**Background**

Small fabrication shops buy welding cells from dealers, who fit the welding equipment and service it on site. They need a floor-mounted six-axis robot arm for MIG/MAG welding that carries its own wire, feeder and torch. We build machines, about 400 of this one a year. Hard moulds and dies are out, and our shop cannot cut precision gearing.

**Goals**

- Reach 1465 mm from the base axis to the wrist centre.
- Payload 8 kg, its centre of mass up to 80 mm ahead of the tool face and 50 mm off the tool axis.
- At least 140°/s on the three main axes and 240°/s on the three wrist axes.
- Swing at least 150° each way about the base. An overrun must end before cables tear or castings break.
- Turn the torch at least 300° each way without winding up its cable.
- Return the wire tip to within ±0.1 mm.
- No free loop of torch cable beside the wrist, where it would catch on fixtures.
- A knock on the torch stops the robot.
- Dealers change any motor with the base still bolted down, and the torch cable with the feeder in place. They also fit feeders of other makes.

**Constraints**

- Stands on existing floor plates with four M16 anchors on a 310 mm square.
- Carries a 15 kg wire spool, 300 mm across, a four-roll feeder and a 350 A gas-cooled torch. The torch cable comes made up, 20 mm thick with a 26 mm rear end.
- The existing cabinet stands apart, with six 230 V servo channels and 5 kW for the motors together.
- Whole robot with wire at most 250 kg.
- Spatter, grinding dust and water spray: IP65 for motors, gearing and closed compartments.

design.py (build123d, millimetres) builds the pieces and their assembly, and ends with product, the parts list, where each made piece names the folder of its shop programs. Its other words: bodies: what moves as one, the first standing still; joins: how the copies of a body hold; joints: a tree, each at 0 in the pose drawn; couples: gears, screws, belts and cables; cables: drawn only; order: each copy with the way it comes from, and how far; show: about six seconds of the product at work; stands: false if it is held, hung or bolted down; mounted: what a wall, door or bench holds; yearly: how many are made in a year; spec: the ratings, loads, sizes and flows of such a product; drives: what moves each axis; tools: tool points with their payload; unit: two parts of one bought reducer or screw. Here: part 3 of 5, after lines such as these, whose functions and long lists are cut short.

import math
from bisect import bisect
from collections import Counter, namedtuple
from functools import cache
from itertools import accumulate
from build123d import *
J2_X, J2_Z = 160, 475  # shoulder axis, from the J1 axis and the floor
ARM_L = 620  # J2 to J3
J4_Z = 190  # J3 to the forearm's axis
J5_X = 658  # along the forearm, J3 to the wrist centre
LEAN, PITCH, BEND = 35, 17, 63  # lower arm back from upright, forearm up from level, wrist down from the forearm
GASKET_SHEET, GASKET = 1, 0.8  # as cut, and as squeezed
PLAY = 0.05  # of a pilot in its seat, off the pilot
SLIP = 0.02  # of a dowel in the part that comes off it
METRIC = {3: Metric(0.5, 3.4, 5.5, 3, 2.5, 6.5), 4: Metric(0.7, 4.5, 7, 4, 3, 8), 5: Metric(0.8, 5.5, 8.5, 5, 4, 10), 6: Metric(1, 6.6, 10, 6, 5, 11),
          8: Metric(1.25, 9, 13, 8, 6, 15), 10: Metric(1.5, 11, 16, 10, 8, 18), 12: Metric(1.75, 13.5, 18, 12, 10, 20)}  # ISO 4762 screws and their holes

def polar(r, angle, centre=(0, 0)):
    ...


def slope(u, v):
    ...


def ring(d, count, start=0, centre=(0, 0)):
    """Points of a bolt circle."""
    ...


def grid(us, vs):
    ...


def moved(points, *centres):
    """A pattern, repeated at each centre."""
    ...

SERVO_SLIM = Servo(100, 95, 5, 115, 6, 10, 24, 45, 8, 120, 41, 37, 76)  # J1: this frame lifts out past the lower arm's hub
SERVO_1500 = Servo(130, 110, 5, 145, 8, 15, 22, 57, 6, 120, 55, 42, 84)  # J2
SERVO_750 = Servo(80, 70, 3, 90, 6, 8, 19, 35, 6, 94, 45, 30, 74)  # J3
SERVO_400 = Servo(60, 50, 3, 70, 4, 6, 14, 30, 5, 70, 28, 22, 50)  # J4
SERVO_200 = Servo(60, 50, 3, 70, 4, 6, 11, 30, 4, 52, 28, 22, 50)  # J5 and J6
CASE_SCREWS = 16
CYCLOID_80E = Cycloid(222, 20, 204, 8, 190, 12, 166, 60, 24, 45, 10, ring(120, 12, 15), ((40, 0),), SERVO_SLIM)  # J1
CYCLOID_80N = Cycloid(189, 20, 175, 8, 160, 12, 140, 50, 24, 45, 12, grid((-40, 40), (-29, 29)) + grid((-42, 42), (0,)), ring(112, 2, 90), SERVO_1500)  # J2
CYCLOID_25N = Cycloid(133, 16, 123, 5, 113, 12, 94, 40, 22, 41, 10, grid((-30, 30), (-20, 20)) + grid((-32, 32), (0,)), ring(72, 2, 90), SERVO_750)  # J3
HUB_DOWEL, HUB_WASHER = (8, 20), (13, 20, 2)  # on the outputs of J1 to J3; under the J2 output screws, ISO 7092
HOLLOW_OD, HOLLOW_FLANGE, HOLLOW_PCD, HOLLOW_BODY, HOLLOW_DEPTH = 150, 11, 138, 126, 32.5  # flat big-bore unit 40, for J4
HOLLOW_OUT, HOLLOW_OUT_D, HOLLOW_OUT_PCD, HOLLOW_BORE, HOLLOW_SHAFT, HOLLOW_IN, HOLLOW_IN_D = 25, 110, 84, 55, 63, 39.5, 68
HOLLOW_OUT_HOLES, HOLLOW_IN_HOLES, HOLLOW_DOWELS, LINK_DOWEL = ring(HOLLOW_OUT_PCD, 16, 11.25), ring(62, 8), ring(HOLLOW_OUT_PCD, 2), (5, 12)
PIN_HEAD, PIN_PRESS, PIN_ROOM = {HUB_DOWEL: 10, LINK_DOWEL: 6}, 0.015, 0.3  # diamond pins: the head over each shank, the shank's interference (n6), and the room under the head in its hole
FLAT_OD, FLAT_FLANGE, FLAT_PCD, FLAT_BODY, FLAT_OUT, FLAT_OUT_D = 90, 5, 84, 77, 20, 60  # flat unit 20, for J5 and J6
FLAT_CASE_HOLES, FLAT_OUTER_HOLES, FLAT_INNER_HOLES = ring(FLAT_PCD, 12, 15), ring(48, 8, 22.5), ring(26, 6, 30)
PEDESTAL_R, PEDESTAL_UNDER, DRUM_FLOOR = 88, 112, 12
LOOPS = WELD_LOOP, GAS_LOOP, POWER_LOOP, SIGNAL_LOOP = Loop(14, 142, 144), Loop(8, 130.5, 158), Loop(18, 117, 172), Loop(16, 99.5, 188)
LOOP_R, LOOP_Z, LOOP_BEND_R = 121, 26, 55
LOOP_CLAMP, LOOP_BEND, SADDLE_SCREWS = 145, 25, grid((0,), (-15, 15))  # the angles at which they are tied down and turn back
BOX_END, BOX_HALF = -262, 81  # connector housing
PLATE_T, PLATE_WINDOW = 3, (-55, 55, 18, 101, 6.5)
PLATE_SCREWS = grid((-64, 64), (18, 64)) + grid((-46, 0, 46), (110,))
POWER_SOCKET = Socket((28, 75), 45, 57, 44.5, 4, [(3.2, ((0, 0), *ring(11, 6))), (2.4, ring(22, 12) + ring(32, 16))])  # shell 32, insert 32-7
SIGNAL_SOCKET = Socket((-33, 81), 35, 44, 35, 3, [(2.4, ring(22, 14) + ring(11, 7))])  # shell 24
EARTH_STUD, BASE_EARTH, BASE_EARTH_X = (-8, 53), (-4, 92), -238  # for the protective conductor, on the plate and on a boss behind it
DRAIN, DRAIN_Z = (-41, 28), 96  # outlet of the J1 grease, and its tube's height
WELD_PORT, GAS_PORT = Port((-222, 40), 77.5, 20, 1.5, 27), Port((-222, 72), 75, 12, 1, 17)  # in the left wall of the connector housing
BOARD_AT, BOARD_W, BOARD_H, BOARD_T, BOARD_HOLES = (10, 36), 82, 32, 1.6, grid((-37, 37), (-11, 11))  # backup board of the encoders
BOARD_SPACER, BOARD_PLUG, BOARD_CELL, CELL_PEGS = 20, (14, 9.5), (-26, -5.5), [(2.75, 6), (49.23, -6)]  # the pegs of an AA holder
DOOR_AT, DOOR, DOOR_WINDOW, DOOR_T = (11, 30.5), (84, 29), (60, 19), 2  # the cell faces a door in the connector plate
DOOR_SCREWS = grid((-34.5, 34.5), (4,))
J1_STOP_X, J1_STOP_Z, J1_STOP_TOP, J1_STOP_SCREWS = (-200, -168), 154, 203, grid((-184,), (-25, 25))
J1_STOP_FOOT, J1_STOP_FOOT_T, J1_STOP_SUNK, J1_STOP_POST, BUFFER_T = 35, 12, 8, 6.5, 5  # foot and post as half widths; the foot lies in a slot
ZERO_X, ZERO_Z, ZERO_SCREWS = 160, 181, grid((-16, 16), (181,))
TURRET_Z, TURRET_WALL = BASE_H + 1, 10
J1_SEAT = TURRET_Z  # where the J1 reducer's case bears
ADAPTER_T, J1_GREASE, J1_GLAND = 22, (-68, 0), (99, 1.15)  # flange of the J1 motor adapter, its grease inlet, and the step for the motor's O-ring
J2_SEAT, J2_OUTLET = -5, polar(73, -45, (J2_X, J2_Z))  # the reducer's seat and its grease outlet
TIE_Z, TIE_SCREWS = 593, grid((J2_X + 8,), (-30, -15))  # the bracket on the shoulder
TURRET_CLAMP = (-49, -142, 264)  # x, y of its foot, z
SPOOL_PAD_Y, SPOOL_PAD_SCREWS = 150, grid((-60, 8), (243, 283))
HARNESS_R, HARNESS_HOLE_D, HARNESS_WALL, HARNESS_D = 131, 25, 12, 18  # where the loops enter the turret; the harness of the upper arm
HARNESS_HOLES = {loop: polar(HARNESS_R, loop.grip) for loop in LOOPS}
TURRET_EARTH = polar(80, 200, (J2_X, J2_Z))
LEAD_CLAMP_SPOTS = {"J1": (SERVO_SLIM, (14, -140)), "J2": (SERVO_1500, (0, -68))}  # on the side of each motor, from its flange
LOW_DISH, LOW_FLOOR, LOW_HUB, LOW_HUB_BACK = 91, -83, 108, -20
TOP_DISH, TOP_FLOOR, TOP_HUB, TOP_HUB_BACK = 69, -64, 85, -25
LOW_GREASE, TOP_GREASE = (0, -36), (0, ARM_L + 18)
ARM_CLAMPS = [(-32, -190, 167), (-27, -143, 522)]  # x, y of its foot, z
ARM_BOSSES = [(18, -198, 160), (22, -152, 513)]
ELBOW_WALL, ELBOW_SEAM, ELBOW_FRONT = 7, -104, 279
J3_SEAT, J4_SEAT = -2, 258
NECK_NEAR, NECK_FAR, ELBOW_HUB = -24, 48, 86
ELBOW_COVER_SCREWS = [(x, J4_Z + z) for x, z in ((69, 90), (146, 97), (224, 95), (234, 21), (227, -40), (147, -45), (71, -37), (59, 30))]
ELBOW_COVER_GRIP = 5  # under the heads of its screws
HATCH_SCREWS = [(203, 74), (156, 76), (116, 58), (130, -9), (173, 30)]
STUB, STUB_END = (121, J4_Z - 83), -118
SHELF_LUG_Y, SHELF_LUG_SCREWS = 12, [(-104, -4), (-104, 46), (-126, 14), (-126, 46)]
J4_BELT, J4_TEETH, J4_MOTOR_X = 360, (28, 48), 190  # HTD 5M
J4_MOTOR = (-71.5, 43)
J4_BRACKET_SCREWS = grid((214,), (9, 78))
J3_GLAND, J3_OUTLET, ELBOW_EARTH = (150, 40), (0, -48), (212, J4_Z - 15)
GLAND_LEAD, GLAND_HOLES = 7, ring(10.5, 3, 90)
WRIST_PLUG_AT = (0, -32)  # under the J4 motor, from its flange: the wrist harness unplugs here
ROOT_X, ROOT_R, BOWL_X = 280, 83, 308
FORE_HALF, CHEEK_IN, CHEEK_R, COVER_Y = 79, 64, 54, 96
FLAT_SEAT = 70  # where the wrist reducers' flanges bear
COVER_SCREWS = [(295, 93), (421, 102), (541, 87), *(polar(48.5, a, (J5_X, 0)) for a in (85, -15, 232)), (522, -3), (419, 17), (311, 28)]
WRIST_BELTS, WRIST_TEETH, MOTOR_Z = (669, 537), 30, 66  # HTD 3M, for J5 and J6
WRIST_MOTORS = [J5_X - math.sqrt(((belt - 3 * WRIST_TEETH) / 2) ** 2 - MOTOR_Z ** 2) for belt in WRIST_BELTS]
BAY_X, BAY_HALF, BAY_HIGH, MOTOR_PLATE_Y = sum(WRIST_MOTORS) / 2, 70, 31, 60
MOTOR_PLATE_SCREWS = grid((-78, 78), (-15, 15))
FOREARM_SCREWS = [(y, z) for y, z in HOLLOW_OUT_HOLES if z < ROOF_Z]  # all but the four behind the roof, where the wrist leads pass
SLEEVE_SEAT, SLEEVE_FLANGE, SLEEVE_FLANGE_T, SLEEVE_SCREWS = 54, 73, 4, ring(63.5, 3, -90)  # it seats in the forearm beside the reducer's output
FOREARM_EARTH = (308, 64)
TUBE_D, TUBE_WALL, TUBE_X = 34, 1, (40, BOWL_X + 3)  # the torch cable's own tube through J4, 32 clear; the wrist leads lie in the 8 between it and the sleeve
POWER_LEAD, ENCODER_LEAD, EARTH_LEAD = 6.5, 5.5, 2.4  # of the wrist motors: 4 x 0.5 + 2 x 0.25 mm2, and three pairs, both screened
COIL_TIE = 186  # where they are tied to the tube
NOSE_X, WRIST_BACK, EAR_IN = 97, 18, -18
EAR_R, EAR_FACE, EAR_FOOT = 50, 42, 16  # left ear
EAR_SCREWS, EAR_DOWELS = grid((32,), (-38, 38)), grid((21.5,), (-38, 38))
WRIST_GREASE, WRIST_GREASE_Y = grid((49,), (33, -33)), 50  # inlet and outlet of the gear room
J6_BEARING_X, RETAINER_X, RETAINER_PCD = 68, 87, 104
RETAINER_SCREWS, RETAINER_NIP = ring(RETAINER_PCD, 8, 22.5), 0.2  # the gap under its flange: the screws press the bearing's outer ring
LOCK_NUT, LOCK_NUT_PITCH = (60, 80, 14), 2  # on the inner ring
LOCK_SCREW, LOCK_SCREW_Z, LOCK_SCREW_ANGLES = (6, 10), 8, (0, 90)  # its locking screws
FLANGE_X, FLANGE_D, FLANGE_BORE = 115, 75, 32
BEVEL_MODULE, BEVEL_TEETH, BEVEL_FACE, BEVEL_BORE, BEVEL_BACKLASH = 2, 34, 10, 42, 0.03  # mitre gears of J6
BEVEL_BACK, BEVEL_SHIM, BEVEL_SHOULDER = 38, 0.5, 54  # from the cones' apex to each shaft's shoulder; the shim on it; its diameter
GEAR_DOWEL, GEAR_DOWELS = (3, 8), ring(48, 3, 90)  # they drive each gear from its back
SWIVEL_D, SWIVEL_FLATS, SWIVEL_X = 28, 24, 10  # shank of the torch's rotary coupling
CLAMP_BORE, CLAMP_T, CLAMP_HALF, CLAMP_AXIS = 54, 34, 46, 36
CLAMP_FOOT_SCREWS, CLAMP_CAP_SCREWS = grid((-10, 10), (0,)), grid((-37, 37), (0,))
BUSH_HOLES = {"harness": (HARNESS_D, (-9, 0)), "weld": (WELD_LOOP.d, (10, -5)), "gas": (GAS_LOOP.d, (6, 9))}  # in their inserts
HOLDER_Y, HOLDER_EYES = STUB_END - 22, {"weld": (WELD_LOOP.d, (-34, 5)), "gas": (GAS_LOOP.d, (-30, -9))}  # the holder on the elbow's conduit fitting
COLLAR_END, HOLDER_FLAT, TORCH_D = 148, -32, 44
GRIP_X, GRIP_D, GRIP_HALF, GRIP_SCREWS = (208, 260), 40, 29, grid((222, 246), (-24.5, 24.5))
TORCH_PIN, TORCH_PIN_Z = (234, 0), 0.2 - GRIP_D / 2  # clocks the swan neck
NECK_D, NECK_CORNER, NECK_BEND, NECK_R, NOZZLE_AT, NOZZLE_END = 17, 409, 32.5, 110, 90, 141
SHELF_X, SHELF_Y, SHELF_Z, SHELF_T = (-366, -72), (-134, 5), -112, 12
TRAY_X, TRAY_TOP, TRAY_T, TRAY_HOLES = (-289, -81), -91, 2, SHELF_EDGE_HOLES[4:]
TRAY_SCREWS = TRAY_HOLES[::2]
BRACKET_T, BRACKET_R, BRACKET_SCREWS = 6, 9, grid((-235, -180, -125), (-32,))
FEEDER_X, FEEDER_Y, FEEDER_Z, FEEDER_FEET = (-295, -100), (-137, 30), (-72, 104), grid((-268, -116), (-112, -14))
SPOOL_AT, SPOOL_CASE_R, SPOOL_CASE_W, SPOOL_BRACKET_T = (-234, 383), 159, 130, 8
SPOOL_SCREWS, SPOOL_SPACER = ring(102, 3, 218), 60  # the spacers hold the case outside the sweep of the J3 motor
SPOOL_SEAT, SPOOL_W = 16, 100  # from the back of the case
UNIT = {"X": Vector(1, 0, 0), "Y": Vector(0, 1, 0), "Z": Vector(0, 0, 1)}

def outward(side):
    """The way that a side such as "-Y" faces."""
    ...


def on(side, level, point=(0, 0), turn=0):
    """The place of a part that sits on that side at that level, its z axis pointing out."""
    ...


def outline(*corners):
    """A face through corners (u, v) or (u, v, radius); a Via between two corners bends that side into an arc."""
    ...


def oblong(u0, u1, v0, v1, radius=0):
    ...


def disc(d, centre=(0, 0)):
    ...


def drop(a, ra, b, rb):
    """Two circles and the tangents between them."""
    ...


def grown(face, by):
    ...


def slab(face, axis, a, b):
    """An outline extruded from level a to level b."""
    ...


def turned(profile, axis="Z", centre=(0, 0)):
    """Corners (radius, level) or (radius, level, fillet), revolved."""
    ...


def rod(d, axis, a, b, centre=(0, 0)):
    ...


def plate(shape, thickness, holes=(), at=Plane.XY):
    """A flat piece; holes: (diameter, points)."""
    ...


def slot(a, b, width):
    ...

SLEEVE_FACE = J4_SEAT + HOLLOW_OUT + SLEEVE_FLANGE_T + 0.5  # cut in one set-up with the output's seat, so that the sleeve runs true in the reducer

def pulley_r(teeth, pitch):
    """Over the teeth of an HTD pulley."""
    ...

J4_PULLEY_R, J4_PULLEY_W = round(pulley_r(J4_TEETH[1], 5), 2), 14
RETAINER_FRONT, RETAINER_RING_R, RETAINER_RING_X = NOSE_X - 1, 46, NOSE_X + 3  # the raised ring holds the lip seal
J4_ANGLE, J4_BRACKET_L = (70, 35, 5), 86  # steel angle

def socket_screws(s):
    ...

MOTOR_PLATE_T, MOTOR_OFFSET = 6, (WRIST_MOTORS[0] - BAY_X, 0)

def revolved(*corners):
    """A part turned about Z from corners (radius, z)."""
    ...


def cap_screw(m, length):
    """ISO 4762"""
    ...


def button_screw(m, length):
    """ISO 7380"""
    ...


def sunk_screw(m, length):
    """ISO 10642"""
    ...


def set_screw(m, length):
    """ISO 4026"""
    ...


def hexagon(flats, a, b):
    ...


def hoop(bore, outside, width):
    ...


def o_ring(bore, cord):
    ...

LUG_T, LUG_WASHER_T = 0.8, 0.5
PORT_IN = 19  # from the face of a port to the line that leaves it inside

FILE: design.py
def make_gas_port():
    """Bulkhead fitting: a nipple for the gas hose outside, a push-in end inside."""
    r = GAS_PORT.m / 2
    with BuildPart() as port:
        add([rod(2 * r, "Z", -PORT_IN, 0), hexagon(14, 0, 5), rod(8, "Z", 5, 22)])
        add([rod(5, "Z", -5, 22), rod(GAS_LOOP.d, "Z", -PORT_IN, -5)], mode=Mode.SUBTRACT)
    return port.part


def make_conduit_fitting():
    return revolved((HARNESS_D / 2, -12), (12.5, -12), (12.5, 0), (24.5, 0), (24.5, 10), (23, 11), (23, 13), (25, 14), (25, 30), (24, 31), (17, 31), (16, 30), (16, 6), (HARNESS_D / 2, 2))


def make_gland():
    """Its insert seals three leads."""
    with BuildPart() as gland:
        add(revolved((0, -7), (12.5, -7), (12.5, 0), (16, 0), (16, 5), (13, 5), (13, 9), (16, 9), (16, 20), (11, 26), (0, 26)))
        with Locations(*GLAND_HOLES):
            Hole(GLAND_LEAD / 2)
    return gland.part


@cache
def grommet(bore, hole, wall):
    """Its flange bears on z = 0, and its lip springs out behind the wall."""
    r = hole / 2
    return revolved((bore / 2, -2.5), (r + 3, -2.5), (r + 3, 0), (r + 0.2, 0), (r + 0.2, wall), (r + 0.8, wall), (r - 0.5, wall + 2.5), (bore / 2, wall + 2.5))


CLAMP_EYE, SADDLE_T = 14, 2


@cache
def make_harness_clamp():
    """Bonded saddle with its tie, for the leads of a large motor."""
    eye = (0, CLAMP_EYE)
    with BuildPart() as clamp:
        add(plate(oblong(-14, 14, -14, 14, 2), 5))
        add(rod(20, "Y", -4, 4, eye))
        add(rod(16.4, "Y", -4, 4, eye), mode=Mode.SUBTRACT)
    return clamp.part


def make_cable_tie():
    """Ties the moving end of the wrist leads' coil to the J4 cable tube."""
    loop = drop((0, 0), TUBE_D / 2, (0, POWER_LEAD + 1), TUBE_D / 2 + 0.5)
    with BuildPart() as tie:
        add(slab(grown(loop, 1.2), "X", COIL_TIE - 4.8, COIL_TIE))
        add(slab(oblong(-3, 3, -TUBE_D / 2 - 5.5, -TUBE_D / 2 - 0.5, 0.8), "X", COIL_TIE - 6, COIL_TIE + 1.2))
        add(slab(grown(loop, -0.05), "X", COIL_TIE - 7, COIL_TIE + 2), mode=Mode.SUBTRACT)
    return tie.part


def make_line_holder():
    """A band round the conduit fitting, with a clip each for welding lead and gas hose: it takes the pull of their loop over J3.."""
    eyes = [(49.9, (0, 0)), *HOLDER_EYES.values()]
    with BuildPart() as holder:
        add([rod(d + 5, "Y", -5, 5, eye) for d, eye in eyes])
        add([rod(d, "Y", -5, 5, eye) for d, eye in eyes], mode=Mode.SUBTRACT)
    return holder.part


PLUG_HALF, PLUG_HIGH, PLUG_L = 17, 20, 26  # the wrist harness's connector


def make_wrist_socket():
    """Its foot lies on z = 0, and its lead enters from above."""
    with BuildPart() as socket:
        add(slab(oblong(-PLUG_HALF, PLUG_HALF, 0, PLUG_HIGH, 2), "Y", 0, PLUG_L))
        add([slab(plug_nose(), "Y", 0, 10), rod(13, "Z", PLUG_HIGH - 5, PLUG_HIGH, (0, 18))], mode=Mode.SUBTRACT)
    return socket.part


def plug_nose():
    """Keyed by its two cut corners."""
    u, v = PLUG_HALF - 2, PLUG_HIGH - 2
    return outline((-u, 4), (u, 4), (u, v - 4), (u - 4, v), (4 - u, v), (-u, v - 4))


def make_wrist_plug():
    with BuildPart() as plug:
        add([slab(oblong(-PLUG_HALF, PLUG_HALF, 2, PLUG_HIGH, 2), "Y", -20, 0), slab(plug_nose(), "Y", 0, 10)])
    return plug.part


def make_harness_saddle():
    """With its four ties it holds the fixed ends of the J1 loops."""
    eyes = [(loop.d, (loop.r - LOOP_R, LOOP_Z - DRUM_FLOOR)) for loop in LOOPS]
    with BuildPart() as saddle:
        add(plate(oblong(-21, 21, -21, 21, 3), SADDLE_T, [(METRIC[5].clear, SADDLE_SCREWS)]))
        add(slab(oblong(-21, 21, SADDLE_T, 11), "Y", -4, 4))
        add([rod(d + 2.4, "Y", -4, 4, eye) for d, eye in eyes])
        add([rod(d, "Y", -4, 4, eye) for d, eye in eyes], mode=Mode.SUBTRACT)
    return saddle.part


@cache
def make_clamp_bush():
    """Slit, and drawn free: the ring clamp squeezes it onto harness, welding lead and gas hose.."""
    return plate(disc(CLAMP_BORE + 0.6), CLAMP_T, [(d, [at]) for d, at in BUSH_HOLES.values()])


# ================================================================ servo motors: the flange on z = 0, the shaft up
def servo_outline(s, channels=True):
    half, cut = s.square / 2, 0.09 * s.square
    face = outline(*[polar(math.hypot(half, half - cut), a + way * math.degrees(math.atan2(half - cut, half))) for a in range(0, 360, 90) for way in (-1, 1)])
    return face.cut(*[slot(polar(s.pcd / 2, a), polar(s.pcd, a), METRIC[s.m].head + 1) for a in range(45, 360, 90)]) if channels else face


FLANGE_GROOVE = 1.5  # deep, for a cord of 2


def groove(d, z, cord):
    """For an O-ring, on a pilot of that diameter."""
    return turned([(d / 2 - 0.8 * cord, z - 0.68 * cord), (d, z - 0.68 * cord), (d, z + 0.68 * cord), (d / 2 - 0.8 * cord, z + 0.68 * cord)])


@cache
def servo_stator(s):
    with BuildPart() as stator:
        add(rod(s.pilot - PLAY, "Z", 0, s.pilot_l))
        add(plate(servo_outline(s, False), -s.flange, [(METRIC[s.m].clear, ring(s.pcd, 4, 45))]))
        if s in (SERVO_1500, SERVO_750):  # these close a reducer's grease room with an O-ring in their flange
            add(Pos(0, 0, -FLANGE_GROOVE) * hoop(s.pilot + 2, s.pilot + 7.4, FLANGE_GROOVE), mode=Mode.SUBTRACT)
        add(slab(servo_outline(s), "Z", -s.stator, -s.flange))
        with BuildSketch(Plane.XY.offset(-s.flange)):  # ribs
            with PolarLocations(s.square / 2, 4):
                with GridLocations(1, 0.13 * s.square, 1, 4):
                    Rectangle(0.05 * s.square, 0.06 * s.square)
        extrude(amount=s.flange - s.stator, mode=Mode.SUBTRACT)
        add(rod(0.5 * s.square + 1, "Z", 10 - s.stator, -s.flange - 8), mode=Mode.SUBTRACT)
        add(rod(s.shaft + 0.06, "Z", -s.stator, s.pilot_l), mode=Mode.SUBTRACT)
    return stator.part


@cache
def servo_brake(s):
    with BuildPart() as brake:
        add(slab(servo_outline(s), "Z", -s.stator - s.brake, -s.stator))
        add(rod(0.6 * s.square + 1, "Z", -s.stator - 9, -s.stator - 4), mode=Mode.SUBTRACT)
        add(rod(s.shaft + 1, "Z", -s.stator - s.brake, -s.stator), mode=Mode.SUBTRACT)
    return brake.part


def servo_length(s):
    return s.stator + s.brake + s.encoder


def servo_sockets(s):
    """Mouths of the power and the encoder socket; they face the motor's tail."""
    return [(0.36 * s.square, side * 0.13 * s.square, 2 - servo_length(s)) for side in (-1, 1)]


@cache
def servo_encoder(s):
    front, back = -s.stator - s.brake, -servo_length(s)
    with BuildPart() as encoder:
        add(revolved((0, back), (s.cap / 2 - 1, back, 3), (s.cap / 2, front), (s.cap / 2 - 8, front), (s.cap / 2 - 8, back + 8), (0, back + 8)))
        for x, y, z in servo_sockets(s):
            add(rod(0.22 * s.square, "Z", z, front, (x, y)))
            add(rod(0.14 * s.square, "Z", z - 3, z + 4, (x, y)), mode=Mode.SUBTRACT)
    return encoder.part


@cache
def servo_rotor(s):
    """Shaft with key, magnets, brake disc and encoder disc."""
    tail = -s.stator - s.brake - 6
    with BuildPart() as rotor:
        add(rod(s.shaft, "Z", tail, s.shaft_l))
        chamfer(rotor.edges().sort_by(Axis.Z)[-1], 0.5)
        add([rod(0.5 * s.square, "Z", 11 - s.stator, -s.flange - 9), rod(0.6 * s.square, "Z", -s.stator - 8.5, -s.stator - 4.5), rod(0.4 * s.cap, "Z", tail, tail + 2)])
        add(slab(oblong(0, s.shaft / 2 + 0.4 * s.key, -s.key / 2, s.key / 2), "Z", s.shaft_l - 16, s.shaft_l - 1))
        if s.shaft > 15:
            add(rod(6, "Z", s.shaft_l - 18, s.shaft_l), mode=Mode.SUBTRACT)
    return rotor.part


def keyed_bore(s, a, b):
    return slab(disc(s.shaft + 0.02).fuse(oblong(0, s.shaft / 2 + 0.4 * s.key + 0.2, -s.key / 2 - 0.01, s.key / 2 + 0.01)).faces()[0], "Z", a, b)


# ================================================================ reducers: the flange seats on z = 0, the output looks up
def gear_tip(u):
    return u.servo.shaft_l - u.motor + 30


@cache
def cycloid_case(u):
    r, bore = u.spigot / 2 - PLAY, u.carrier / 2
    with BuildPart() as case:
        add(revolved((r - 0.8, -u.spigot_l), (r, 0.8 - u.spigot_l), (r, 0), (u.od / 2, 0), (u.od / 2, u.flange), (r, u.flange), (r, u.flange + 10), (bore + 0.05, u.flange + 10),
                     (bore + 0.05, u.flange), (bore + 4.05, u.flange), (bore + 4.05, 0), (bore + 0.05, 0), (bore + 0.05, -u.spigot_l)))
        add(groove(u.spigot, -u.spigot_l / 2, 2.5).split(Plane.XY.offset(-1), Keep.BOTTOM), mode=Mode.SUBTRACT)
        with PolarLocations(u.pcd / 2, CASE_SCREWS, 11.25):
            Hole(METRIC[u.m].clear / 2)
    return case.part


@cache
def cycloid_carrier(u):
    r, hub, teeth, step = (u.carrier - PLAY) / 2, u.servo.shaft / 2 + 9, 13, gear_tip(u) - 21
    with BuildPart() as carrier:
        add(revolved((hub, -u.rear), (0.82 * r, -u.rear), (0.82 * r, -u.spigot_l), (r, -u.spigot_l), (r, 0.05), (r + 4, 0.05), (r + 4, u.flange - 0.05), (r, u.flange - 0.05), (r, u.out - 0.8), (r - 0.8, u.out),
                     (teeth, u.out), (teeth, step), (hub, step)))
        add([rod(u.out_m, "Z", u.out - 2 * u.out_m, u.out, p) for p in u.out_holes], mode=Mode.SUBTRACT)
        add([rod(PIN_HEAD[HUB_DOWEL] + SLIP, "Z", u.out - HUB_DOWEL[1] / 2 - PIN_ROOM, u.out, p) for p in u.dowels], mode=Mode.SUBTRACT)
    return carrier.part


@cache
def cycloid_input_gear(u):
    s, tip = u.servo, gear_tip(u)
    with BuildPart() as gear:
        with BuildSketch(Plane.XY.offset(tip)):
            Circle(12)
            with PolarLocations(12, 14):
                Ellipse(3.3, 1.5, mode=Mode.SUBTRACT)
        extrude(amount=-22)
        add(rod(s.shaft + 16, "Z", s.pilot_l + 4 - u.motor, tip - 22))
        add([keyed_bore(s, -u.motor, tip - 30), rod(METRIC[6].clear, "Z", tip - 31, tip)], mode=Mode.SUBTRACT)
    return gear.part


def make_hollow_housing():
    r, out, shaft = (HOLLOW_BODY - PLAY) / 2, HOLLOW_OUT_D / 2, HOLLOW_SHAFT / 2 + 0.05
    with BuildPart() as housing:
        add(revolved((shaft, -HOLLOW_DEPTH), (r - 0.8, -HOLLOW_DEPTH), (r, 0.8 - HOLLOW_DEPTH), (r, 0), (HOLLOW_OD / 2, 0), (HOLLOW_OD / 2, HOLLOW_FLANGE), (r, HOLLOW_FLANGE), (r, HOLLOW_OUT - 4),
                     (out + 0.05, HOLLOW_OUT - 4), (out + 0.05, 2), (shaft, 2)))
        with PolarLocations(HOLLOW_PCD / 2, 12, 15):
            Hole(METRIC[5].clear / 2)
    return housing.part


def make_hollow_output():
    r, shaft = (HOLLOW_OUT_D - PLAY) / 2, HOLLOW_SHAFT / 2 + 0.4
    with BuildPart() as output:
        add(revolved((shaft, 2.05), (r, 2.05), (r, HOLLOW_OUT - 0.5), (r - 0.5, HOLLOW_OUT), (shaft, HOLLOW_OUT)))
        add([rod(5, "Z", HOLLOW_OUT - 12, HOLLOW_OUT, p) for p in HOLLOW_OUT_HOLES], mode=Mode.SUBTRACT)
        add([rod(PIN_HEAD[LINK_DOWEL] + SLIP, "Z", HOLLOW_OUT - LINK_DOWEL[1] / 2 - PIN_ROOM, HOLLOW_OUT, p) for p in HOLLOW_DOWELS], mode=Mode.SUBTRACT)
    return output.part


def make_hollow_input():
    bore, r, end = HOLLOW_BORE / 2, HOLLOW_SHAFT / 2, HOLLOW_IN_D / 2
    with BuildPart() as shaft:
        add(revolved((bore, -HOLLOW_IN), (end, -HOLLOW_IN), (end, -HOLLOW_DEPTH - 0.3), (r, -HOLLOW_DEPTH - 0.3), (r, HOLLOW_OUT - 2), (bore, HOLLOW_OUT - 2)))
        add([rod(3, "Z", -HOLLOW_IN, 6.5 - HOLLOW_IN, p) for p in HOLLOW_IN_HOLES], mode=Mode.SUBTRACT)
    return shaft.part


@cache
def make_flat_housing():
    r, out = (FLAT_BODY - PLAY) / 2, FLAT_OUT_D / 2
    with BuildPart() as housing:
        add(revolved((5.55, -7), (20, -7), (20, -FLAT_FLANGE), (FLAT_OD / 2, -FLAT_FLANGE), (FLAT_OD / 2, 0), (r, 0), (r, FLAT_OUT - 3.6), (r - 0.6, FLAT_OUT - 3), (out + 0.05, FLAT_OUT - 3), (out + 0.05, 8),
                     (26, 8), (26, 0), (5.55, 0)))
        add([rod(METRIC[3].clear, "Z", -FLAT_FLANGE, 0, p) for p in FLAT_CASE_HOLES], mode=Mode.SUBTRACT)
    return housing.part


@cache
def make_flat_output():
    r = (FLAT_OUT_D - PLAY) / 2
    with BuildPart() as output:
        add(revolved((0, 8.05), (r, 8.05), (r, FLAT_OUT - 0.5), (r - 0.5, FLAT_OUT), (8, FLAT_OUT), (8, FLAT_OUT - 3), (0, FLAT_OUT - 3)))
        add([rod(4, "Z", FLAT_OUT - 10, FLAT_OUT, p) for p in FLAT_OUTER_HOLES + FLAT_INNER_HOLES], mode=Mode.SUBTRACT)
    return output.part


FLAT_SHAFT_END = FLAT_SEAT - MOTOR_PLATE_Y - SERVO_200.shaft_l


@cache
def make_flat_input():
    s = SERVO_200
    with BuildPart() as shaft:
        add(revolved((0, FLAT_SHAFT_END), (5, FLAT_SHAFT_END), (5.5, FLAT_SHAFT_END + 0.5), (5.5, 0.3), (25, 0.3), (25, 7.5), (0, 7.5)))
        add(slab(oblong(0, s.shaft / 2 + 0.4 * s.key, -s.key / 2, s.key / 2), "Z", FLAT_SHAFT_END + 1, -8))
    return shaft.part


# ================================================================ belts and gears
PULLEY_W, BELT_W = 12.4, 9


@cache
def timing_pulley(teeth, pitch, s):
    """Flanged, about its middle; the set screw lies opposite the keyway."""
    r, half = pulley_r(teeth, pitch), PULLEY_W / 2
    with BuildPart() as pulley:
        with BuildSketch(Plane.XY.offset(1 - half)):
            Circle(r)
            with PolarLocations(r - 0.12 * pitch, teeth):
                Circle(0.31 * pitch, mode=Mode.SUBTRACT)
        extrude(amount=PULLEY_W - 2)
        add([rod(2 * r + 4, "Z", -half, 1 - half), rod(2 * r + 4, "Z", half - 1, half)])
        add([keyed_bore(s, -half, half), rod(3, "X", -r - 1, 0)], mode=Mode.SUBTRACT)
    return pulley.part


def timing_belt(pitch, teeth, centres):
    """HTD, round pulleys of these tooth counts at the origin and at x = centres."""
    r1, r2 = (n * pitch / (2 * math.pi) for n in teeth)
    a = math.asin((r1 - r2) / centres)
    run, land = centres * math.cos(a), r1 - pulley_r(teeth[0], pitch)
    count = round((2 * run + r1 * (math.pi + 2 * a) + r2 * (math.pi - 2 * a)) / pitch)
    with BuildPart() as belt:
        add(slab(drop((0, 0), r1 + 0.26 * pitch, (centres, 0), r2 + 0.26 * pitch).cut(drop((0, 0), r1 - land, (centres, 0), r2 - land)).faces()[0], "Z", -BELT_W / 2, BELT_W / 2))
        tooth = slab(outline((-0.3 * pitch, 0), (-0.16 * pitch, -land - 0.36 * pitch), (0.16 * pitch, -land - 0.36 * pitch), (0.3 * pitch, 0)), "Z", -BELT_W / 2, BELT_W / 2)
        upper = [Rot(0, 0, -math.degrees(a)) * Pos(k * pitch, r1) * tooth for k in range(3, int(run / pitch) - 2)]  # the teeth in mesh are left out
        add(upper + [t.mirror(Plane.XZ) for t in upper])
    return belt.part


@cache
def make_mitre_gear():
    """The cones' apex is the origin, the back lies up. The flanks are 20 degree involutes on the back cone."""
    m, r, c, pressure = BEVEL_MODULE, BEVEL_MODULE * BEVEL_TEETH / 2, math.sqrt(0.5), math.radians(20)
    cone, back = r / c, BEVEL_BACK - BEVEL_SHIM
    toe = 1 - BEVEL_FACE / cone
    involute = lambda angle: math.tan(angle) - angle

    def flank(h, side):
        """A point h over the pitch cone, on the plane that touches the back cone."""
        turn = ((math.pi * m + BEVEL_BACKLASH) / (4 * cone) + involute(math.acos(cone * math.cos(pressure) / (cone + h))) - involute(pressure)) / c
        p = Vector((r + h * c) * math.cos(turn), side * (r + h * c) * math.sin(turn), r - h * c)
        return p * (2 * r / (p.X + p.Z))

    def gap(scale):
        a, b = ([flank(h * m, side) * scale for h in (-1.25, -0.9, -0.5, 0, 0.5, 1.1)] for side in (1, -1))
        return Wire([Edge.make_spline(a), Edge.make_line(a[-1], b[-1]), Edge.make_spline(b[::-1]), Edge.make_line(b[0], a[0])])

    tip, root = (r + m * c, r - m * c), (r - 1.2 * m * c, r + 1.2 * m * c)
    with BuildPart() as gear:
        add(revolved((BEVEL_BORE / 2, toe * root[1]), (toe * root[0], toe * root[1]), (toe * tip[0], toe * tip[1]), tip, (2 * r - back, back), (BEVEL_BORE / 2, back)))
        with PolarLocations(0, BEVEL_TEETH, 90 / BEVEL_TEETH):
            add(Solid.make_loft([gap(toe - 0.03), gap(1.03)], ruled=True), mode=Mode.SUBTRACT)
        add([rod(GEAR_DOWEL[0] + SLIP, "Z", back - GEAR_DOWEL[1] / 2 - 0.5, back, p) for p in GEAR_DOWELS], mode=Mode.SUBTRACT)
    return gear.part


# ================================================================ welding torch, in the wrist's frame
TORCH_BACK, NECK_START = FLANGE_X + 7, 372
TORCH_CABLE_D, SWIVEL_END = 20, TORCH_BACK + 50
NECK_LINE = Pos(NECK_CORNER, 0, 0) * Rot(0, NECK_BEND, 0)  # x runs out through the nozzle


def make_torch_body():
    with BuildPart() as body:
        add(turned([(3, TORCH_BACK), (TORCH_D / 2, TORCH_BACK), (TORCH_D / 2, GRIP_X[0] - 1), (GRIP_D / 2, GRIP_X[0] - 1), (GRIP_D / 2, GRIP_X[1] + 1), (21.5, GRIP_X[1] + 1), (21.5, 270), (19, 272), (19, 304),
                    (22.5, 307), (22.5, 322), (20, 328), (15, 330), (15, 334), (19, 335), (19, 340), (14, 341), (14, 350), (3, 350)], "X"))
        with BuildSketch(Plane.YZ.offset(273)):
            RegularPolygon(20, 8, major_radius=False, rotation=22.5)
            Circle(10, mode=Mode.SUBTRACT)
        extrude(amount=30)
        add(slab(oblong(-13, 13, -17, 14, 4).cut(disc(6)).faces()[0], "X", 349, NECK_START))  # clamp of the neck
        add(slab(outline((274, 15), (274, 25), (311, 25), (335, 24), (350, 17), (350, 10), (311, 15)), "Y", -9, 9))  # switch and its lead
        add(rod(8, "Y", -14, -11, (364, 7)), mode=Mode.SUBTRACT)
        add(rod(4 + SLIP, "Z", -GRIP_D / 2, 6 - GRIP_D / 2, TORCH_PIN), mode=Mode.SUBTRACT)
        add(turned([(0, TORCH_BACK), *swivel_spindle(0.05), (0, SWIVEL_END + 0.05)], "X"), mode=Mode.SUBTRACT)
    return body.part


def swivel_spindle(play=0):
    r, a, b = SWIVEL_D / 2 + play, TORCH_BACK + 10 - play, SWIVEL_END + play
    return (r, TORCH_BACK), (r, a), (r + 3, a), (r + 3, b)


def make_torch_swivel():
    """The standing half of the rotary coupling in the torch's tail, with its insulated shank through the J6 bore. The torch cable is made up on it."""
    r, socket = SWIVEL_D / 2, SWIVEL_X + 25
    with BuildPart() as swivel:
        add(turned([(3, socket), (TORCH_CABLE_D / 2, socket), (TORCH_CABLE_D / 2, SWIVEL_X + 1), (TORCH_CABLE_D / 2 + 1, SWIVEL_X), (r, SWIVEL_X), *swivel_spindle()[1:], (3, SWIVEL_END)], "X"))
        add([slab(oblong(SWIVEL_X, WRIST_BACK + 1, -r, r), "Y", side * SWIVEL_FLATS / 2, side * r) for side in (-1, 1)], mode=Mode.SUBTRACT)
    return swivel.part


def make_torch_switch():
    """Lid of the collision switch."""
    with BuildPart() as lid:
        add(slab(oblong(276, 310, -9, 9, 2), "Z", 25, 28))
        add([rod(4, "Z", 28, 30, p) for p in grid((279, 307), (-6, 6))])
    return lid.part


def make_torch_neck():
    reach = NECK_R * math.tan(math.radians(NECK_BEND / 2))
    with BuildPart() as neck:
        with BuildLine() as path:
            FilletPolyline((NECK_START, 0, 0), (NECK_CORNER, 0, 0), (NECK_LINE * Pos(reach + 10, 0, 0)).position, radius=NECK_R)
        with BuildSketch(Plane.YZ.offset(NECK_START)):
            Circle(NECK_D / 2)
            Circle(3, mode=Mode.SUBTRACT)
        sweep(path=path.line)
        add(NECK_LINE * turned([(3, reach + 9), (9.3, reach + 9), (9.3, 69), (8.8, 69), (8.8, 70), (9.5, 70), (9.5, NOZZLE_AT), (6, NOZZLE_AT), (6, NOZZLE_AT + 18), (3, NOZZLE_AT + 18)], "X"))
    return neck.part


def make_nozzle():
    return revolved((6, NOZZLE_AT), (9.7, NOZZLE_AT), (9.7, NOZZLE_AT + 15), (7.5, NOZZLE_END), (6.5, NOZZLE_END), (8, NOZZLE_AT + 15), (6, NOZZLE_AT + 12))


def make_contact_tip():
    return revolved((0.65, NOZZLE_AT + 10), (3, NOZZLE_AT + 10), (3, NOZZLE_AT + 18), (4, NOZZLE_AT + 18), (4, NOZZLE_END - 4), (2.5, NOZZLE_END + 4), (0.65, NOZZLE_END + 4))


# ================================================================ wire feeder, in the forearm's frame
FEEDER_ROLLS = grid((-215, -175), (-15.5, 15.5))
GUIDE_X, GUIDE_D, FEEDER_WALL, STEM = (-88, 48), 44, -37.5, 6
SOCKET_X, SOCKET_D, PIN_D, PIN_L, FERRULE_D, FERRULE_L, PIN_SCREW_X = -78, 34, 16, 36, 26, 40, -94  # the torch cable ends in a pin, which a knob clamps in the feeder
# What is screwed into the case: side, level, thread and places
FEEDER_PORTS = {"front couplings": ("+X", FEEDER_X[1], 12, grid((-124, -84), (88,))), "rear couplings": ("-X", FEEDER_X[0], 12, grid((-112, -72), (88,))),
                "button": ("+X", FEEDER_X[1], 12, [(-111, -38)]), "socket": ("+X", FEEDER_X[1], 20, [(-118, 8)]), "gas": ("+X", FEEDER_X[1], 10, [(-77, -61)]), "stud": ("+X", FEEDER_X[1], 8, [(-84, -12)]),
                "motor": ("-X", FEEDER_X[0], 36, [(-85, 14)]), "feet": ("-Z", FEEDER_Z[0], 6, FEEDER_FEET), "stand": ("+Y", FEEDER_WALL, 20, [(-195, 0)])}


def make_feeder_case():
    (x0, x1), (y0, y1), (z0, z1) = FEEDER_X, FEEDER_Y, FEEDER_Z
    shape = outline((y0, z0, 2), (y1, z0, 2), (y1, z1, 24), (y0, z1, 12))
    with BuildPart() as case:
        add(slab(shape, "X", x0, x1))
        add(slab(grown(shape, -1.5), "X", x0 + 1.5, x1 - 1.5), mode=Mode.SUBTRACT)
        add(slab(oblong(FEEDER_WALL - 1.5, FEEDER_WALL, z0 + 1, z1 - 1), "X", x0 + 1, x1 - 1))  # wall that carries the roll stand
        add(slab(outline((-37, z0 + 2), (24, z0 + 2), (24, 38, 14), (-37, 38)), "X", x1 - 2, x1), mode=Mode.SUBTRACT)  # opening for the torch cable
        add(slab(oblong(-38.4, -37.6, 38, z1 + 1), "X", x1 - 0.6, x1), mode=Mode.SUBTRACT)  # seam of the door
        add(slab(oblong(-283, -124, -59, -9, 4), "Y", y0, y0 + 0.6), mode=Mode.SUBTRACT)  # sunk side panel
        add(slab(oblong(x1 - 4, x1, -35, z1 - 12), "Y", y0 - 1.2, y0))  # hem of the side cover
        add(rod(8, "X", x0, x0 + 2), mode=Mode.SUBTRACT)  # wire inlet
        add([rod(7, "Y", y0 - 3, y0, (x, -4)) for x in (-285, -120)])  # screws of the panel
        for side, level, m, points in FEEDER_PORTS.values():
            add([on(side, level, p) * rod(m + 6, "Z", -STEM - 1, -1) for p in points])
            add([on(side, level, p) * rod(m, "Z", -STEM - 1, 0) for p in points], mode=Mode.SUBTRACT)
    return case.part


def fitting(port, bore, *corners):
    """A turned part of the feeder, with the stem that screws into its port."""
    r = FEEDER_PORTS[port][2] / 2
    return revolved((bore / 2, -STEM), (r, -STEM), (r, 0), *corners)


@cache
def make_feeder_foot():
    high = FEEDER_Z[0] - TRAY_TOP
    return fitting("feet", 0, (11, 0), (11, high), (2.5, high), (2.5, high - 13), (0, high - 13))


def make_feeder_motor():
    return fitting("motor", 0, (42, 0), (42, 52, 3), (39.5, 54), (39.5, 68), (38, 69), (38, 88, 7), (0, 88))


def make_control_socket():
    with BuildPart() as socket:
        add(fitting("socket", 0, (14, 0), (14, 20), (11.5, 20), (11.5, 14), (0, 14)))
        add([slab(oblong(-16, 16, -16, 16, 3), "Z", 0, 3), rod(7, "Y", -15, 15, (-16, 4))])  # flange, with the hinge for a dust cap
    return socket.part


def make_gas_nipple():
    return fitting("gas", 5, (8, 0), (8, 5), (5.5, 5), (5.5, 16), (7, 16), (7, 23), (2.5, 23))


def make_power_stud():
    """Terminal of the welding lead, with its bar to the torch socket."""
    with BuildPart() as stud:
        add(fitting("stud", 0, (6, 0), (6, 4), (0, 4)))
        add([rod(28, "Y", -4.5, 4.5, (0, 16)), rod(8, "Y", 0, 20, (0, 16)), rod(7, "X", 0, 60, (13, 16))])
    return stud.part


@cache
def make_water_coupling():
    return fitting("front couplings", 8, (7.5, 0), (7.5, 8), (9, 9), (9, 27), (7, 31), (4, 31))


def make_feeder_button():
    return fitting("button", 0, (10, 0), (10, 3, 1.5), (0, 3))


def make_feeder_drive():
    """Roll stand with the wire guides and the socket of the torch cable."""
    with BuildPart() as drive:
        add(slab(oblong(-250, -104, -45, 45, 8), "Y", FEEDER_WALL, -6))
        add(rod(FEEDER_PORTS["stand"][2], "Y", FEEDER_WALL - STEM, FEEDER_WALL, FEEDER_PORTS["stand"][3][0]))
        add([turned([(0, -6), (5, -6), (5, 6), (7, 6), (7, 8), (0, 8)], "Y", p) for p in FEEDER_ROLLS])
        add([slab(oblong(a, b, -12, 12), "Y", -6, 10) for a, b in ((-250, -236), (-154, -104))])
        add(rod(SOCKET_D, "X", -120, SOCKET_X))
        add([rod(3, "X", -251, SOCKET_X), rod(PIN_D + PLAY, "X", SOCKET_X - PIN_L - 1, SOCKET_X), rod(6, "Z", 0, -SOCKET_D, (PIN_SCREW_X, 0))], mode=Mode.SUBTRACT)
    return drive.part


@cache
def make_feed_roll():
    return revolved((5, -6), (15, -6), (15, -0.7), (14.3, 0), (15, 0.7), (15, 6), (5, 6))


KNOB_L = 20

def make_clamp_knob():
    """Under the feeder's socket; its tip, on z = 0, bears on the pin of the torch cable."""
    with BuildPart() as knob:
        add([rod(6, "Z", 0, KNOB_L), hexagon(13, KNOB_L, KNOB_L + 8), rod(16, "Z", KNOB_L + 8, KNOB_L + 20)])
        add([rod(3, "Z", KNOB_L + 8, KNOB_L + 20, p) for p in ring(17, 8)], mode=Mode.SUBTRACT)
    return knob.part


def make_cable_guide():
    """Screwed onto the feeder, it leads the torch cable into the elbow, and stays on when the cable is changed. The J4 cable tube turns in its nose."""
    (a, b), r, nose, bore = GUIDE_X, GUIDE_D / 2, TUBE_D / 2 + 0.4, TUBE_D / 2 - TUBE_WALL
    return revolved((SOCKET_D / 2, a), (21, a), (22.5, a + 2), (22.5, a + 12), (r, a + 13), (r, b - 0.5), (r - 0.5, b), (nose + 0.6, b), (nose, b - 0.6), (nose, TUBE_X[0] - 2), (bore, TUBE_X[0] - 2), (bore, SOCKET_X), (SOCKET_D / 2, SOCKET_X))


def make_cable_plug():
    """Rear end of the torch cable; z = 0 bears on the feeder's socket. It passes the bores of J6 and J4."""
    pin, r = PIN_D / 2, FERRULE_D / 2
    return revolved((1.5, -PIN_L), (pin - 1, -PIN_L), (pin, 1 - PIN_L), (pin, 0), (r - 2, 0), (r, 2), (r, FERRULE_L), (TORCH_CABLE_D / 2, FERRULE_L), (TORCH_CABLE_D / 2, 10), (1.5, 10))


CONTROL_PLUG_L = 14


def make_control_plug():
    """Of the feeder lead."""
    return revolved((0, -6), (11.5, -6), (11.5, 0), (13, 0), (13, 6), (6, CONTROL_PLUG_L), (GLAND_LEAD / 2, CONTROL_PLUG_L), (GLAND_LEAD / 2, 6), (0, 6))


# ================================================================ spool case, its back on z = 0
SPOOL_NOSE = [(-20, 73), (-207, 76), (-247, 36), (-228, 16), (-140, -68)]


def spool_frame(shape):
    """An outline as seen from the robot's right, turned for a part that faces left."""
    return shape.mirror(Plane.XZ)


def make_spool_case():
    r, split = SPOOL_CASE_R, 66
    nose = spool_frame(outline(*SPOOL_NOSE))
    with BuildPart() as case:
        add(revolved((0, 0), (r, 0, 5), (r, split - 6), (r + 2, split - 6), (r + 2, split), (0, split)))
        add(slab(nose, "Z", 0, split - 4))
        add(slab(oblong(r - 2, r + 10, -30, 30, 3), "Z", split - 22, split))  # hinge
        add([rod(2 * r - 6, "Z", 3, split), slab(grown(nose, -3), "Z", 3, split - 7)], mode=Mode.SUBTRACT)
        add([rod(METRIC[8].clear, "Z", 0, 3, (u, -v)) for u, v in SPOOL_SCREWS], mode=Mode.SUBTRACT)
        add(Solid.make_cylinder(3.5, 20, Plane((-220, -49, 39), z_dir=(-1, -1, 0))), mode=Mode.SUBTRACT)  # wire outlet
    return case.part


def make_spool_lid():
    r, split, top = SPOOL_CASE_R, 66, SPOOL_CASE_W
    with BuildPart() as lid:
        add(revolved((18, top), (r - 1, top, 12), (r, split + 6), (r + 2, split + 6), (r + 2, split), (r - 3, split), (r - 4, top - 3, 9), (18, top - 3)))
        add(slab(oblong(r - 2, r + 10, -30, 30, 3), "Z", split, split + 22))
    return lid.part


def make_spool_hub():
    """Damped hub for spools with a bore of 50.5; the spool turns on it. Its inserts are blind, so that the live wire stays insulated from the robot."""
    with BuildPart() as hub:
        add(revolved((0, 3), (62, 3), (62, SPOOL_SEAT), (25, SPOOL_SEAT), (25, SPOOL_SEAT + SPOOL_W), (18, SPOOL_SEAT + SPOOL_W), (18, SPOOL_CASE_W + 10), (0, SPOOL_CASE_W + 10)))
        add([rod(8, "Z", 3, 13, (u, -v)) for u, v in SPOOL_SCREWS], mode=Mode.SUBTRACT)
    return hub.part


def make_spool_nut():
    """Holds the spool on the hub, and the lid on the case."""
    with BuildPart() as nut:
        add(hoop(36, 64, 10))
        with PolarLocations(35, 8):
            Hole(6)
    return nut.part


def make_wire_spool():
    a, b = SPOOL_SEAT, SPOOL_SEAT + SPOOL_W
    return revolved((25.25, a), (150, a), (150, a + 4), (140, a + 4), (140, b - 4), (150, b - 4), (150, b), (25.25, b), (25.25, b - 4), (104, b - 4), (104, a + 4), (28, a + 4), (28, b - 8), (25.25, b - 8))


# ================================================================ places: the frames of the links, and the units in them
WORLD = Location()
ARM = Pos(J2_X, 0, J2_Z) * Rot(0, -LEAN, 0)
ELBOW = ARM * Pos(0, 0, ARM_L) * Rot(0, LEAN - PITCH, 0)
FORE = ELBOW * Pos(0, 0, J4_Z)
WRIST = FORE * Pos(J5_X, 0, 0) * Rot(0, BEND, 0)

J1_CASE, J2_CASE, J3_CASE = on("-Z", J1_SEAT, turn=180), on("-Y", J2_SEAT, (J2_X, J2_Z), 225), ELBOW * on("-Y", J3_SEAT)
J1_CARRIER, J2_CARRIER, J3_CARRIER = on("-Z", J1_SEAT), ARM * on("-Y", J2_SEAT), ARM * on("-Y", J3_SEAT, (0, ARM_L))
J4_UNIT, J4_PULLEY = FORE * on("+X", J4_SEAT), FORE * on("-X", J4_SEAT - HOLLOW_IN)
J5_UNIT, J6_UNIT = FORE * on("-Y", FLAT_SEAT, (J5_X, 0)), FORE * on("+Y", -FLAT_SEAT, (J5_X, 0))
J5_OUTPUT, J6_OUTPUT = WRIST * on("-Y", FLAT_SEAT), WRIST * on("+Y", -FLAT_SEAT)
J5_PLATE, J6_PLATE = FORE * on("+Y", MOTOR_PLATE_Y, (BAY_X, MOTOR_Z)), FORE * on("-Y", -MOTOR_PLATE_Y, (BAY_X, MOTOR_Z), 180)
MOTORS = {"J1": J1_CASE * Pos(0, 0, -CYCLOID_80E.motor), "J2": J2_CASE * Pos(0, 0, -CYCLOID_80N.motor), "J3": J3_CASE * Pos(0, 0, -CYCLOID_25N.motor),
          "J4": FORE * on("+X", J4_MOTOR_X, J4_MOTOR), "J5": J5_PLATE * Pos(*MOTOR_OFFSET), "J6": J6_PLATE * Pos(*MOTOR_OFFSET) * Rot(0, 0, 180)}
J4_BELT_X, WRIST_BELT_Y = J4_SEAT - HOLLOW_IN - J4_PULLEY_W / 2, MOTOR_PLATE_Y + SERVO_200.shaft_l + 1 - PULLEY_W / 2
PULLEYS = {"J4 rotor": MOTORS["J4"] * Pos(0, 0, J4_BELT_X - J4_MOTOR_X),
           "J5 rotor": MOTORS["J5"] * Pos(0, 0, WRIST_BELT_Y - MOTOR_PLATE_Y), "J6 rotor": MOTORS["J6"] * Pos(0, 0, WRIST_BELT_Y - MOTOR_PLATE_Y),
           "J5 input": J5_UNIT * Pos(0, 0, FLAT_SEAT - WRIST_BELT_Y), "J6 input": J6_UNIT * Pos(0, 0, FLAT_SEAT - WRIST_BELT_Y)}
PANEL_IN = BOX_END - GASKET
PANEL_OUT, BOARD_X = PANEL_IN - PLATE_T, PANEL_IN + BOARD_SPACER
BOARD = on("-X", BOARD_X + BOARD_T, BOARD_AT, 180)  # its parts face the plate
WELD_INLET, GAS_INLET = (on("+Y", port.face, port.at) for port in (WELD_PORT, GAS_PORT))
CLAMPS = [on("-Y", TURRET_CLAMP[1], TURRET_CLAMP[::2], 90) * Rot(90, 0, 0), *(ARM * on("-Y", y, (x, z)) * Rot(90, 0, 0) for x, y, z in ARM_CLAMPS)]
BUSHES = [clamp * Pos(0, CLAMP_AXIS, 0) * Rot(0, turn, 0) * Pos(0, 0, -CLAMP_T / 2) for clamp, turn in zip(CLAMPS, (0, 180, 180))]  # z runs with the lines, up the arm
DRAIN_PORT = on("-X", PANEL_IN, DRAIN)
LUGS = {"plate": on("+X", PANEL_IN, EARTH_STUD, 90), "base": on("-X", BASE_EARTH_X, BASE_EARTH, 90), "turret": on("+Y", J2_SEAT + CYCLOID_80N.motor, TURRET_EARTH, 65),
        "elbow": ELBOW * on("-Y", ELBOW_SEAM, ELBOW_EARTH, 180), "forearm": FORE * on("-Y", -FORE_HALF, FOREARM_EARTH)}  # each has its own earth, on bare metal, with the toothed washer under the lug
LUG_TOP = Pos(0, 0, LUG_T + LUG_WASHER_T)
LEAD_CLAMPS = {axis: MOTORS[axis] * on("+X", s.square / 2, spot) for axis, (s, spot) in LEAD_CLAMP_SPOTS.items()}
WRIST_PLUG = FORE * on("-Z", J4_MOTOR[1] - SERVO_400.square / 2, (J4_MOTOR_X + WRIST_PLUG_AT[1], J4_MOTOR[0] + WRIST_PLUG_AT[0]), -90)
LINE_HOLDER, LOCK_RING = ELBOW * Pos(STUB[0], HOLDER_Y, STUB[1]), WRIST * on("-X", J6_BEARING_X)
LOCK_SCREWS = [LOCK_RING * Rot(0, 0, a) * on("+X", LOCK_NUT[0] / 2 + LOCK_SCREW[1], (0, LOCK_SCREW_Z)) for a in LOCK_SCREW_ANGLES]
GREASE_PLUGS = [on("+Z", J1_SEAT + CYCLOID_80E.motor, J1_GREASE), ARM * on("-Y", LOW_FLOOR + 4, LOW_GREASE), ARM * on("-Y", TOP_FLOOR + 4, TOP_GREASE),  # the inlets of J1 to J3, then the outlets
                DRAIN_PORT * Pos(0, 0, 7), on("+Y", J2_SEAT + CYCLOID_80N.motor, J2_OUTLET), ELBOW * on("+Y", J3_SEAT + CYCLOID_25N.motor, J3_OUTLET),
                *(WRIST * on("+Y", WRIST_GREASE_Y, p) for p in WRIST_GREASE)]
SPOOL = on("+Y", SPOOL_PAD_Y + SPOOL_BRACKET_T + SPOOL_SPACER, SPOOL_AT)
SADDLE = Rot(0, 0, LOOP_CLAMP) * Pos(LOOP_R, 0, DRUM_FLOOR)
GEAR_SEATS = ("-Y", -BEVEL_BACK), ("+X", BEVEL_BACK)


def spots(frame, side, level, points):
    return [frame * on(side, level, p) for p in points]


def ports(name):
    side, level, _, points = FEEDER_PORTS[name]
    return spots(FORE, side, level, points)


CONTROL_PLUG = ports("socket")[0] * Pos(0, 0, 20)


def squeezed(side, level):
    """The shift of a gasket whose face lies on that level: it is drawn as cut, into both of the faces that press it."""
    return Pos(UNIT[side[1]] * level - outward(side) * (GASKET_SHEET - GASKET) / 2)


def wrist_belt(k):
    """The place and the shape of the belt of J5 (0) or J6 (1)."""
    reach = WRIST_MOTORS[k] - J5_X
    return FORE * on("-Y", (1 - 2 * k) * WRIST_BELT_Y, (J5_X, 0), slope(reach, MOTOR_Z)) * timing_belt(3, (WRIST_TEETH, WRIST_TEETH), math.hypot(reach, MOTOR_Z))


def grip(loop):
    return Pos(*HARNESS_HOLES[loop], TURRET_Z) * grommet(loop.d, HARNESS_HOLE_D, HARNESS_WALL)


def ring_in_groove(d, cord):
    return o_ring(round(d - 1.6 * cord), cord)


def flange_ring(s):
    return Pos(0, 0, -FLANGE_GROOVE / 2) * o_ring(s.pilot + 2, 2)


# ================================================================ screws: what each set holds, its link, standard, size and places
# Those in metal take medium thread locker, the earth screws apart; those of the reducers are grade 12.9, in zinc flake.
CAP, BUTTON, SUNK, GRUB = "Cap screw", "Button screw", "Countersunk screw", "Set screw"
STANDARDS = {CAP: ("ISO4762", cap_screw), BUTTON: ("ISO7380", button_screw), SUNK: ("ISO10642", sunk_screw), GRUB: ("ISO4026", set_screw)}
Screws = namedtuple("Screws", "body kind m length places")


def motor_screws(body, axis, servo, length):
    return Screws(body, CAP, servo.m, length, spots(MOTORS[axis], "-Z", -servo.flange, ring(servo.pcd, 4, 45)))


def case_screws(body, case, unit, length):
    return Screws(body, CAP, unit.m, length, spots(case, "+Z", unit.flange, ring(unit.pcd, CASE_SCREWS, 11.25)))


SCREWS = {
    "connector plate": Screws("base", BUTTON, 5, 10, spots(WORLD, "-X", PANEL_OUT, PLATE_SCREWS)),
    **{name: Screws("base", BUTTON, s.m, 6, spots(WORLD, "-X", PANEL_OUT - 3, moved(socket_screws(s), s.at))) for name, s in (("power socket", POWER_SOCKET), ("signal socket", SIGNAL_SOCKET))},
    "harness saddle": Screws("base", BUTTON, 5, 12, spots(SADDLE, "+Z", SADDLE_T, SADDLE_SCREWS)),
    "earth stud": Screws("base", BUTTON, 4, 10, spots(WORLD, "-X", PANEL_OUT, [EARTH_STUD])),
    **{f"{body} earth": Screws(body, BUTTON, 4, 8, [LUGS[body] * LUG_TOP]) for body in ("base", "turret", "elbow", "forearm")},
    "board": Screws("base", BUTTON, 3, 6, spots(WORLD, "+X", BOARD_X + BOARD_T, moved(BOARD_HOLES, BOARD_AT))),
    "door": Screws("base", BUTTON, 3, 6, spots(WORLD, "-X", PANEL_OUT - GASKET - DOOR_T, moved(DOOR_SCREWS, DOOR_AT))),
    "J1 stop": Screws("base", CAP, 10, 30, spots(WORLD, "+Z", J1_STOP_Z + J1_STOP_FOOT_T, J1_STOP_SCREWS)),
    "zero plate": Screws("base", BUTTON, 3, 6, spots(WORLD, "+X", ZERO_X - 1, ZERO_SCREWS)),
    "J1 output": Screws("base", CAP, 10, 35, spots(WORLD, "-Z", PEDESTAL_UNDER, CYCLOID_80E.out_holes)),
    "J1 case": case_screws("turret", J1_CASE, CYCLOID_80E, 55),
    "J1 motor": motor_screws("turret", "J1", SERVO_SLIM, 20),
    "J1 gear": Screws("J1 rotor", CAP, 6, 45, [J1_CASE * Pos(0, 0, gear_tip(CYCLOID_80E))]),
    "J2 case": case_screws("turret", J2_CASE, CYCLOID_80N, 35),
    "J2 motor": motor_screws("turret", "J2", SERVO_1500, 25),
    "J2 gear": Screws("J2 rotor", CAP, 6, 45, [J2_CASE * Pos(0, 0, gear_tip(CYCLOID_80N))]),
    "shoulder bracket": Screws("turret", CAP, 5, 12, spots(WORLD, "+Z", TIE_Z + 7, TIE_SCREWS)),
    "spool bracket": Screws("turret", CAP, 8, 20, spots(WORLD, "+Y", SPOOL_PAD_Y + SPOOL_BRACKET_T, SPOOL_PAD_SCREWS)),
    "spool": Screws("turret", CAP, 8, 80, spots(WORLD, "-Y", SPOOL_PAD_Y, moved(SPOOL_SCREWS, SPOOL_AT))),
    **{f"saddle {k}": Screws(body, CAP, 6, 16, spots(clamp, "+Y", 4.5, CLAMP_FOOT_SCREWS)) for k, body, clamp in zip((1, 2, 3), ("turret", "lower arm", "lower arm"), CLAMPS)},
    **{f"cap {k}": Screws(body, CAP, 5, 16, spots(clamp, "+Y", CLAMP_AXIS + 7, CLAMP_CAP_SCREWS)) for k, body, clamp in zip((1, 2, 3), ("turret", "lower arm", "lower arm"), CLAMPS)},
    "J2 output": Screws("lower arm", CAP, 12, 35, spots(ARM, "-Y", LOW_FLOOR + 14 - HUB_WASHER[2], CYCLOID_80N.out_holes)),  # tightened to 45 kN, which the casting bears under the washers
    "J3 output": Screws("lower arm", CAP, 10, 25, spots(ARM, "-Y", TOP_FLOOR + 11, moved(CYCLOID_25N.out_holes, (0, ARM_L)))),  # to 26 kN
    "arm bosses": Screws("lower arm", BUTTON, 6, 8, [ARM * on("-Y", y, (x, z)) for x, y, z in ARM_BOSSES]),
    "J3 case": case_screws("elbow", J3_CASE, CYCLOID_25N, 25),
    "J3 motor": motor_screws("elbow", "J3", SERVO_750, 20),
    "J3 gear": Screws("J3 rotor", CAP, 6, 45, [J3_CASE * Pos(0, 0, gear_tip(CYCLOID_25N))]),
    "hatch": Screws("elbow", SUNK, 3, 8, spots(ELBOW, "-Y", NECK_NEAR, HATCH_SCREWS)),
    "J4 case": Screws("elbow", CAP, 5, 20, spots(J4_UNIT, "+Z", HOLLOW_FLANGE, ring(HOLLOW_PCD, 12, 15))),
    "J4 pulley": Screws("J4 input", CAP, 3, 20, spots(J4_PULLEY, "+Z", J4_PULLEY_W, HOLLOW_IN_HOLES)),
    "J4 motor": motor_screws("elbow", "J4", SERVO_400, 10),
    "J4 bracket": Screws("elbow", CAP, 5, 16, spots(FORE, "-Y", ELBOW_SEAM - J4_ANGLE[2], J4_BRACKET_SCREWS)),
    "elbow cover": Screws("elbow", CAP, 4, 12, spots(ELBOW, "-Y", ELBOW_SEAM - GASKET - ELBOW_COVER_GRIP, ELBOW_COVER_SCREWS)),
    "shelf bracket": Screws("elbow", CAP, 8, 20, spots(ELBOW, "-Y", SHELF_LUG_Y - BRACKET_T, SHELF_LUG_SCREWS)),
    "shelf": Screws("elbow", CAP, 5, 16, spots(FORE, "-Z", SHELF_Z - BRACKET_T, BRACKET_SCREWS)),
    "feeder": Screws("elbow", CAP, 5, 12, spots(FORE, "-Z", TRAY_TOP - TRAY_T, FEEDER_FEET)),
    "tray right": Screws("elbow", BUTTON, 5, 12, spots(FORE, "-Y", SHELF_Y[0] - TRAY_T, grid(TRAY_SCREWS, (SHELF_Z + SHELF_T / 2,)))),
    "tray left": Screws("elbow", BUTTON, 5, 12, spots(FORE, "+Y", SHELF_Y[1] + TRAY_T, grid(TRAY_SCREWS, (SHELF_Z + SHELF_T / 2,)))),
    "J4 output": Screws("forearm", SUNK, 5, 35, spots(FORE, "+X", BOWL_X, FOREARM_SCREWS)),
    "sleeve": Screws("forearm", SUNK, 3, 10, spots(FORE, "-X", SLEEVE_FACE - SLEEVE_FLANGE_T, SLEEVE_SCREWS)),
    "J5 case": Screws("forearm", CAP, 3, 10, spots(J5_UNIT, "-Z", -FLAT_FLANGE, FLAT_CASE_HOLES)),
    "J6 case": Screws("forearm", CAP, 3, 10, spots(J6_UNIT, "-Z", -FLAT_FLANGE, FLAT_CASE_HOLES)),
    "J5 motor": motor_screws("forearm", "J5", SERVO_200, 12),
    "J6 motor": motor_screws("forearm", "J6", SERVO_200, 12),
    "J5 plate": Screws("forearm", CAP, 4, 12, spots(J5_PLATE, "+Z", MOTOR_PLATE_T, MOTOR_PLATE_SCREWS)),
    "J6 plate": Screws("forearm", CAP, 4, 12, spots(J6_PLATE, "+Z", MOTOR_PLATE_T, MOTOR_PLATE_SCREWS)),
    "J4 rotor pulley": Screws("J4 rotor", GRUB, 3, 5, [PULLEYS["J4 rotor"] * on("-X", -SERVO_400.shaft / 2 - 5)]),
    **{f"{body} pulley": Screws(body, GRUB, 3, 5, [PULLEYS[body] * on("-X", -SERVO_200.shaft / 2 - 5)]) for body in ("J5 rotor", "J6 rotor", "J5 input", "J6 input")},
    "left cover": Screws("forearm", CAP, 4, 16, spots(FORE, "+Y", FORE_HALF + GASKET + 8, COVER_SCREWS)),
    "right cover": Screws("forearm", CAP, 4, 16, spots(FORE, "-Y", -FORE_HALF - GASKET - 8, COVER_SCREWS)),
    "J5 output": Screws("wrist", CAP, 4, 12, spots(WRIST, "-Y", EAR_FACE + 4, FLAT_OUTER_HOLES)),
    "ear": Screws("wrist", CAP, 6, 25, spots(WRIST, "-X", WRIST_BACK - 12, EAR_SCREWS)),
    "retainer": Screws("wrist", CAP, 4, 12, spots(WRIST, "+X", RETAINER_FRONT - 4, RETAINER_SCREWS)),
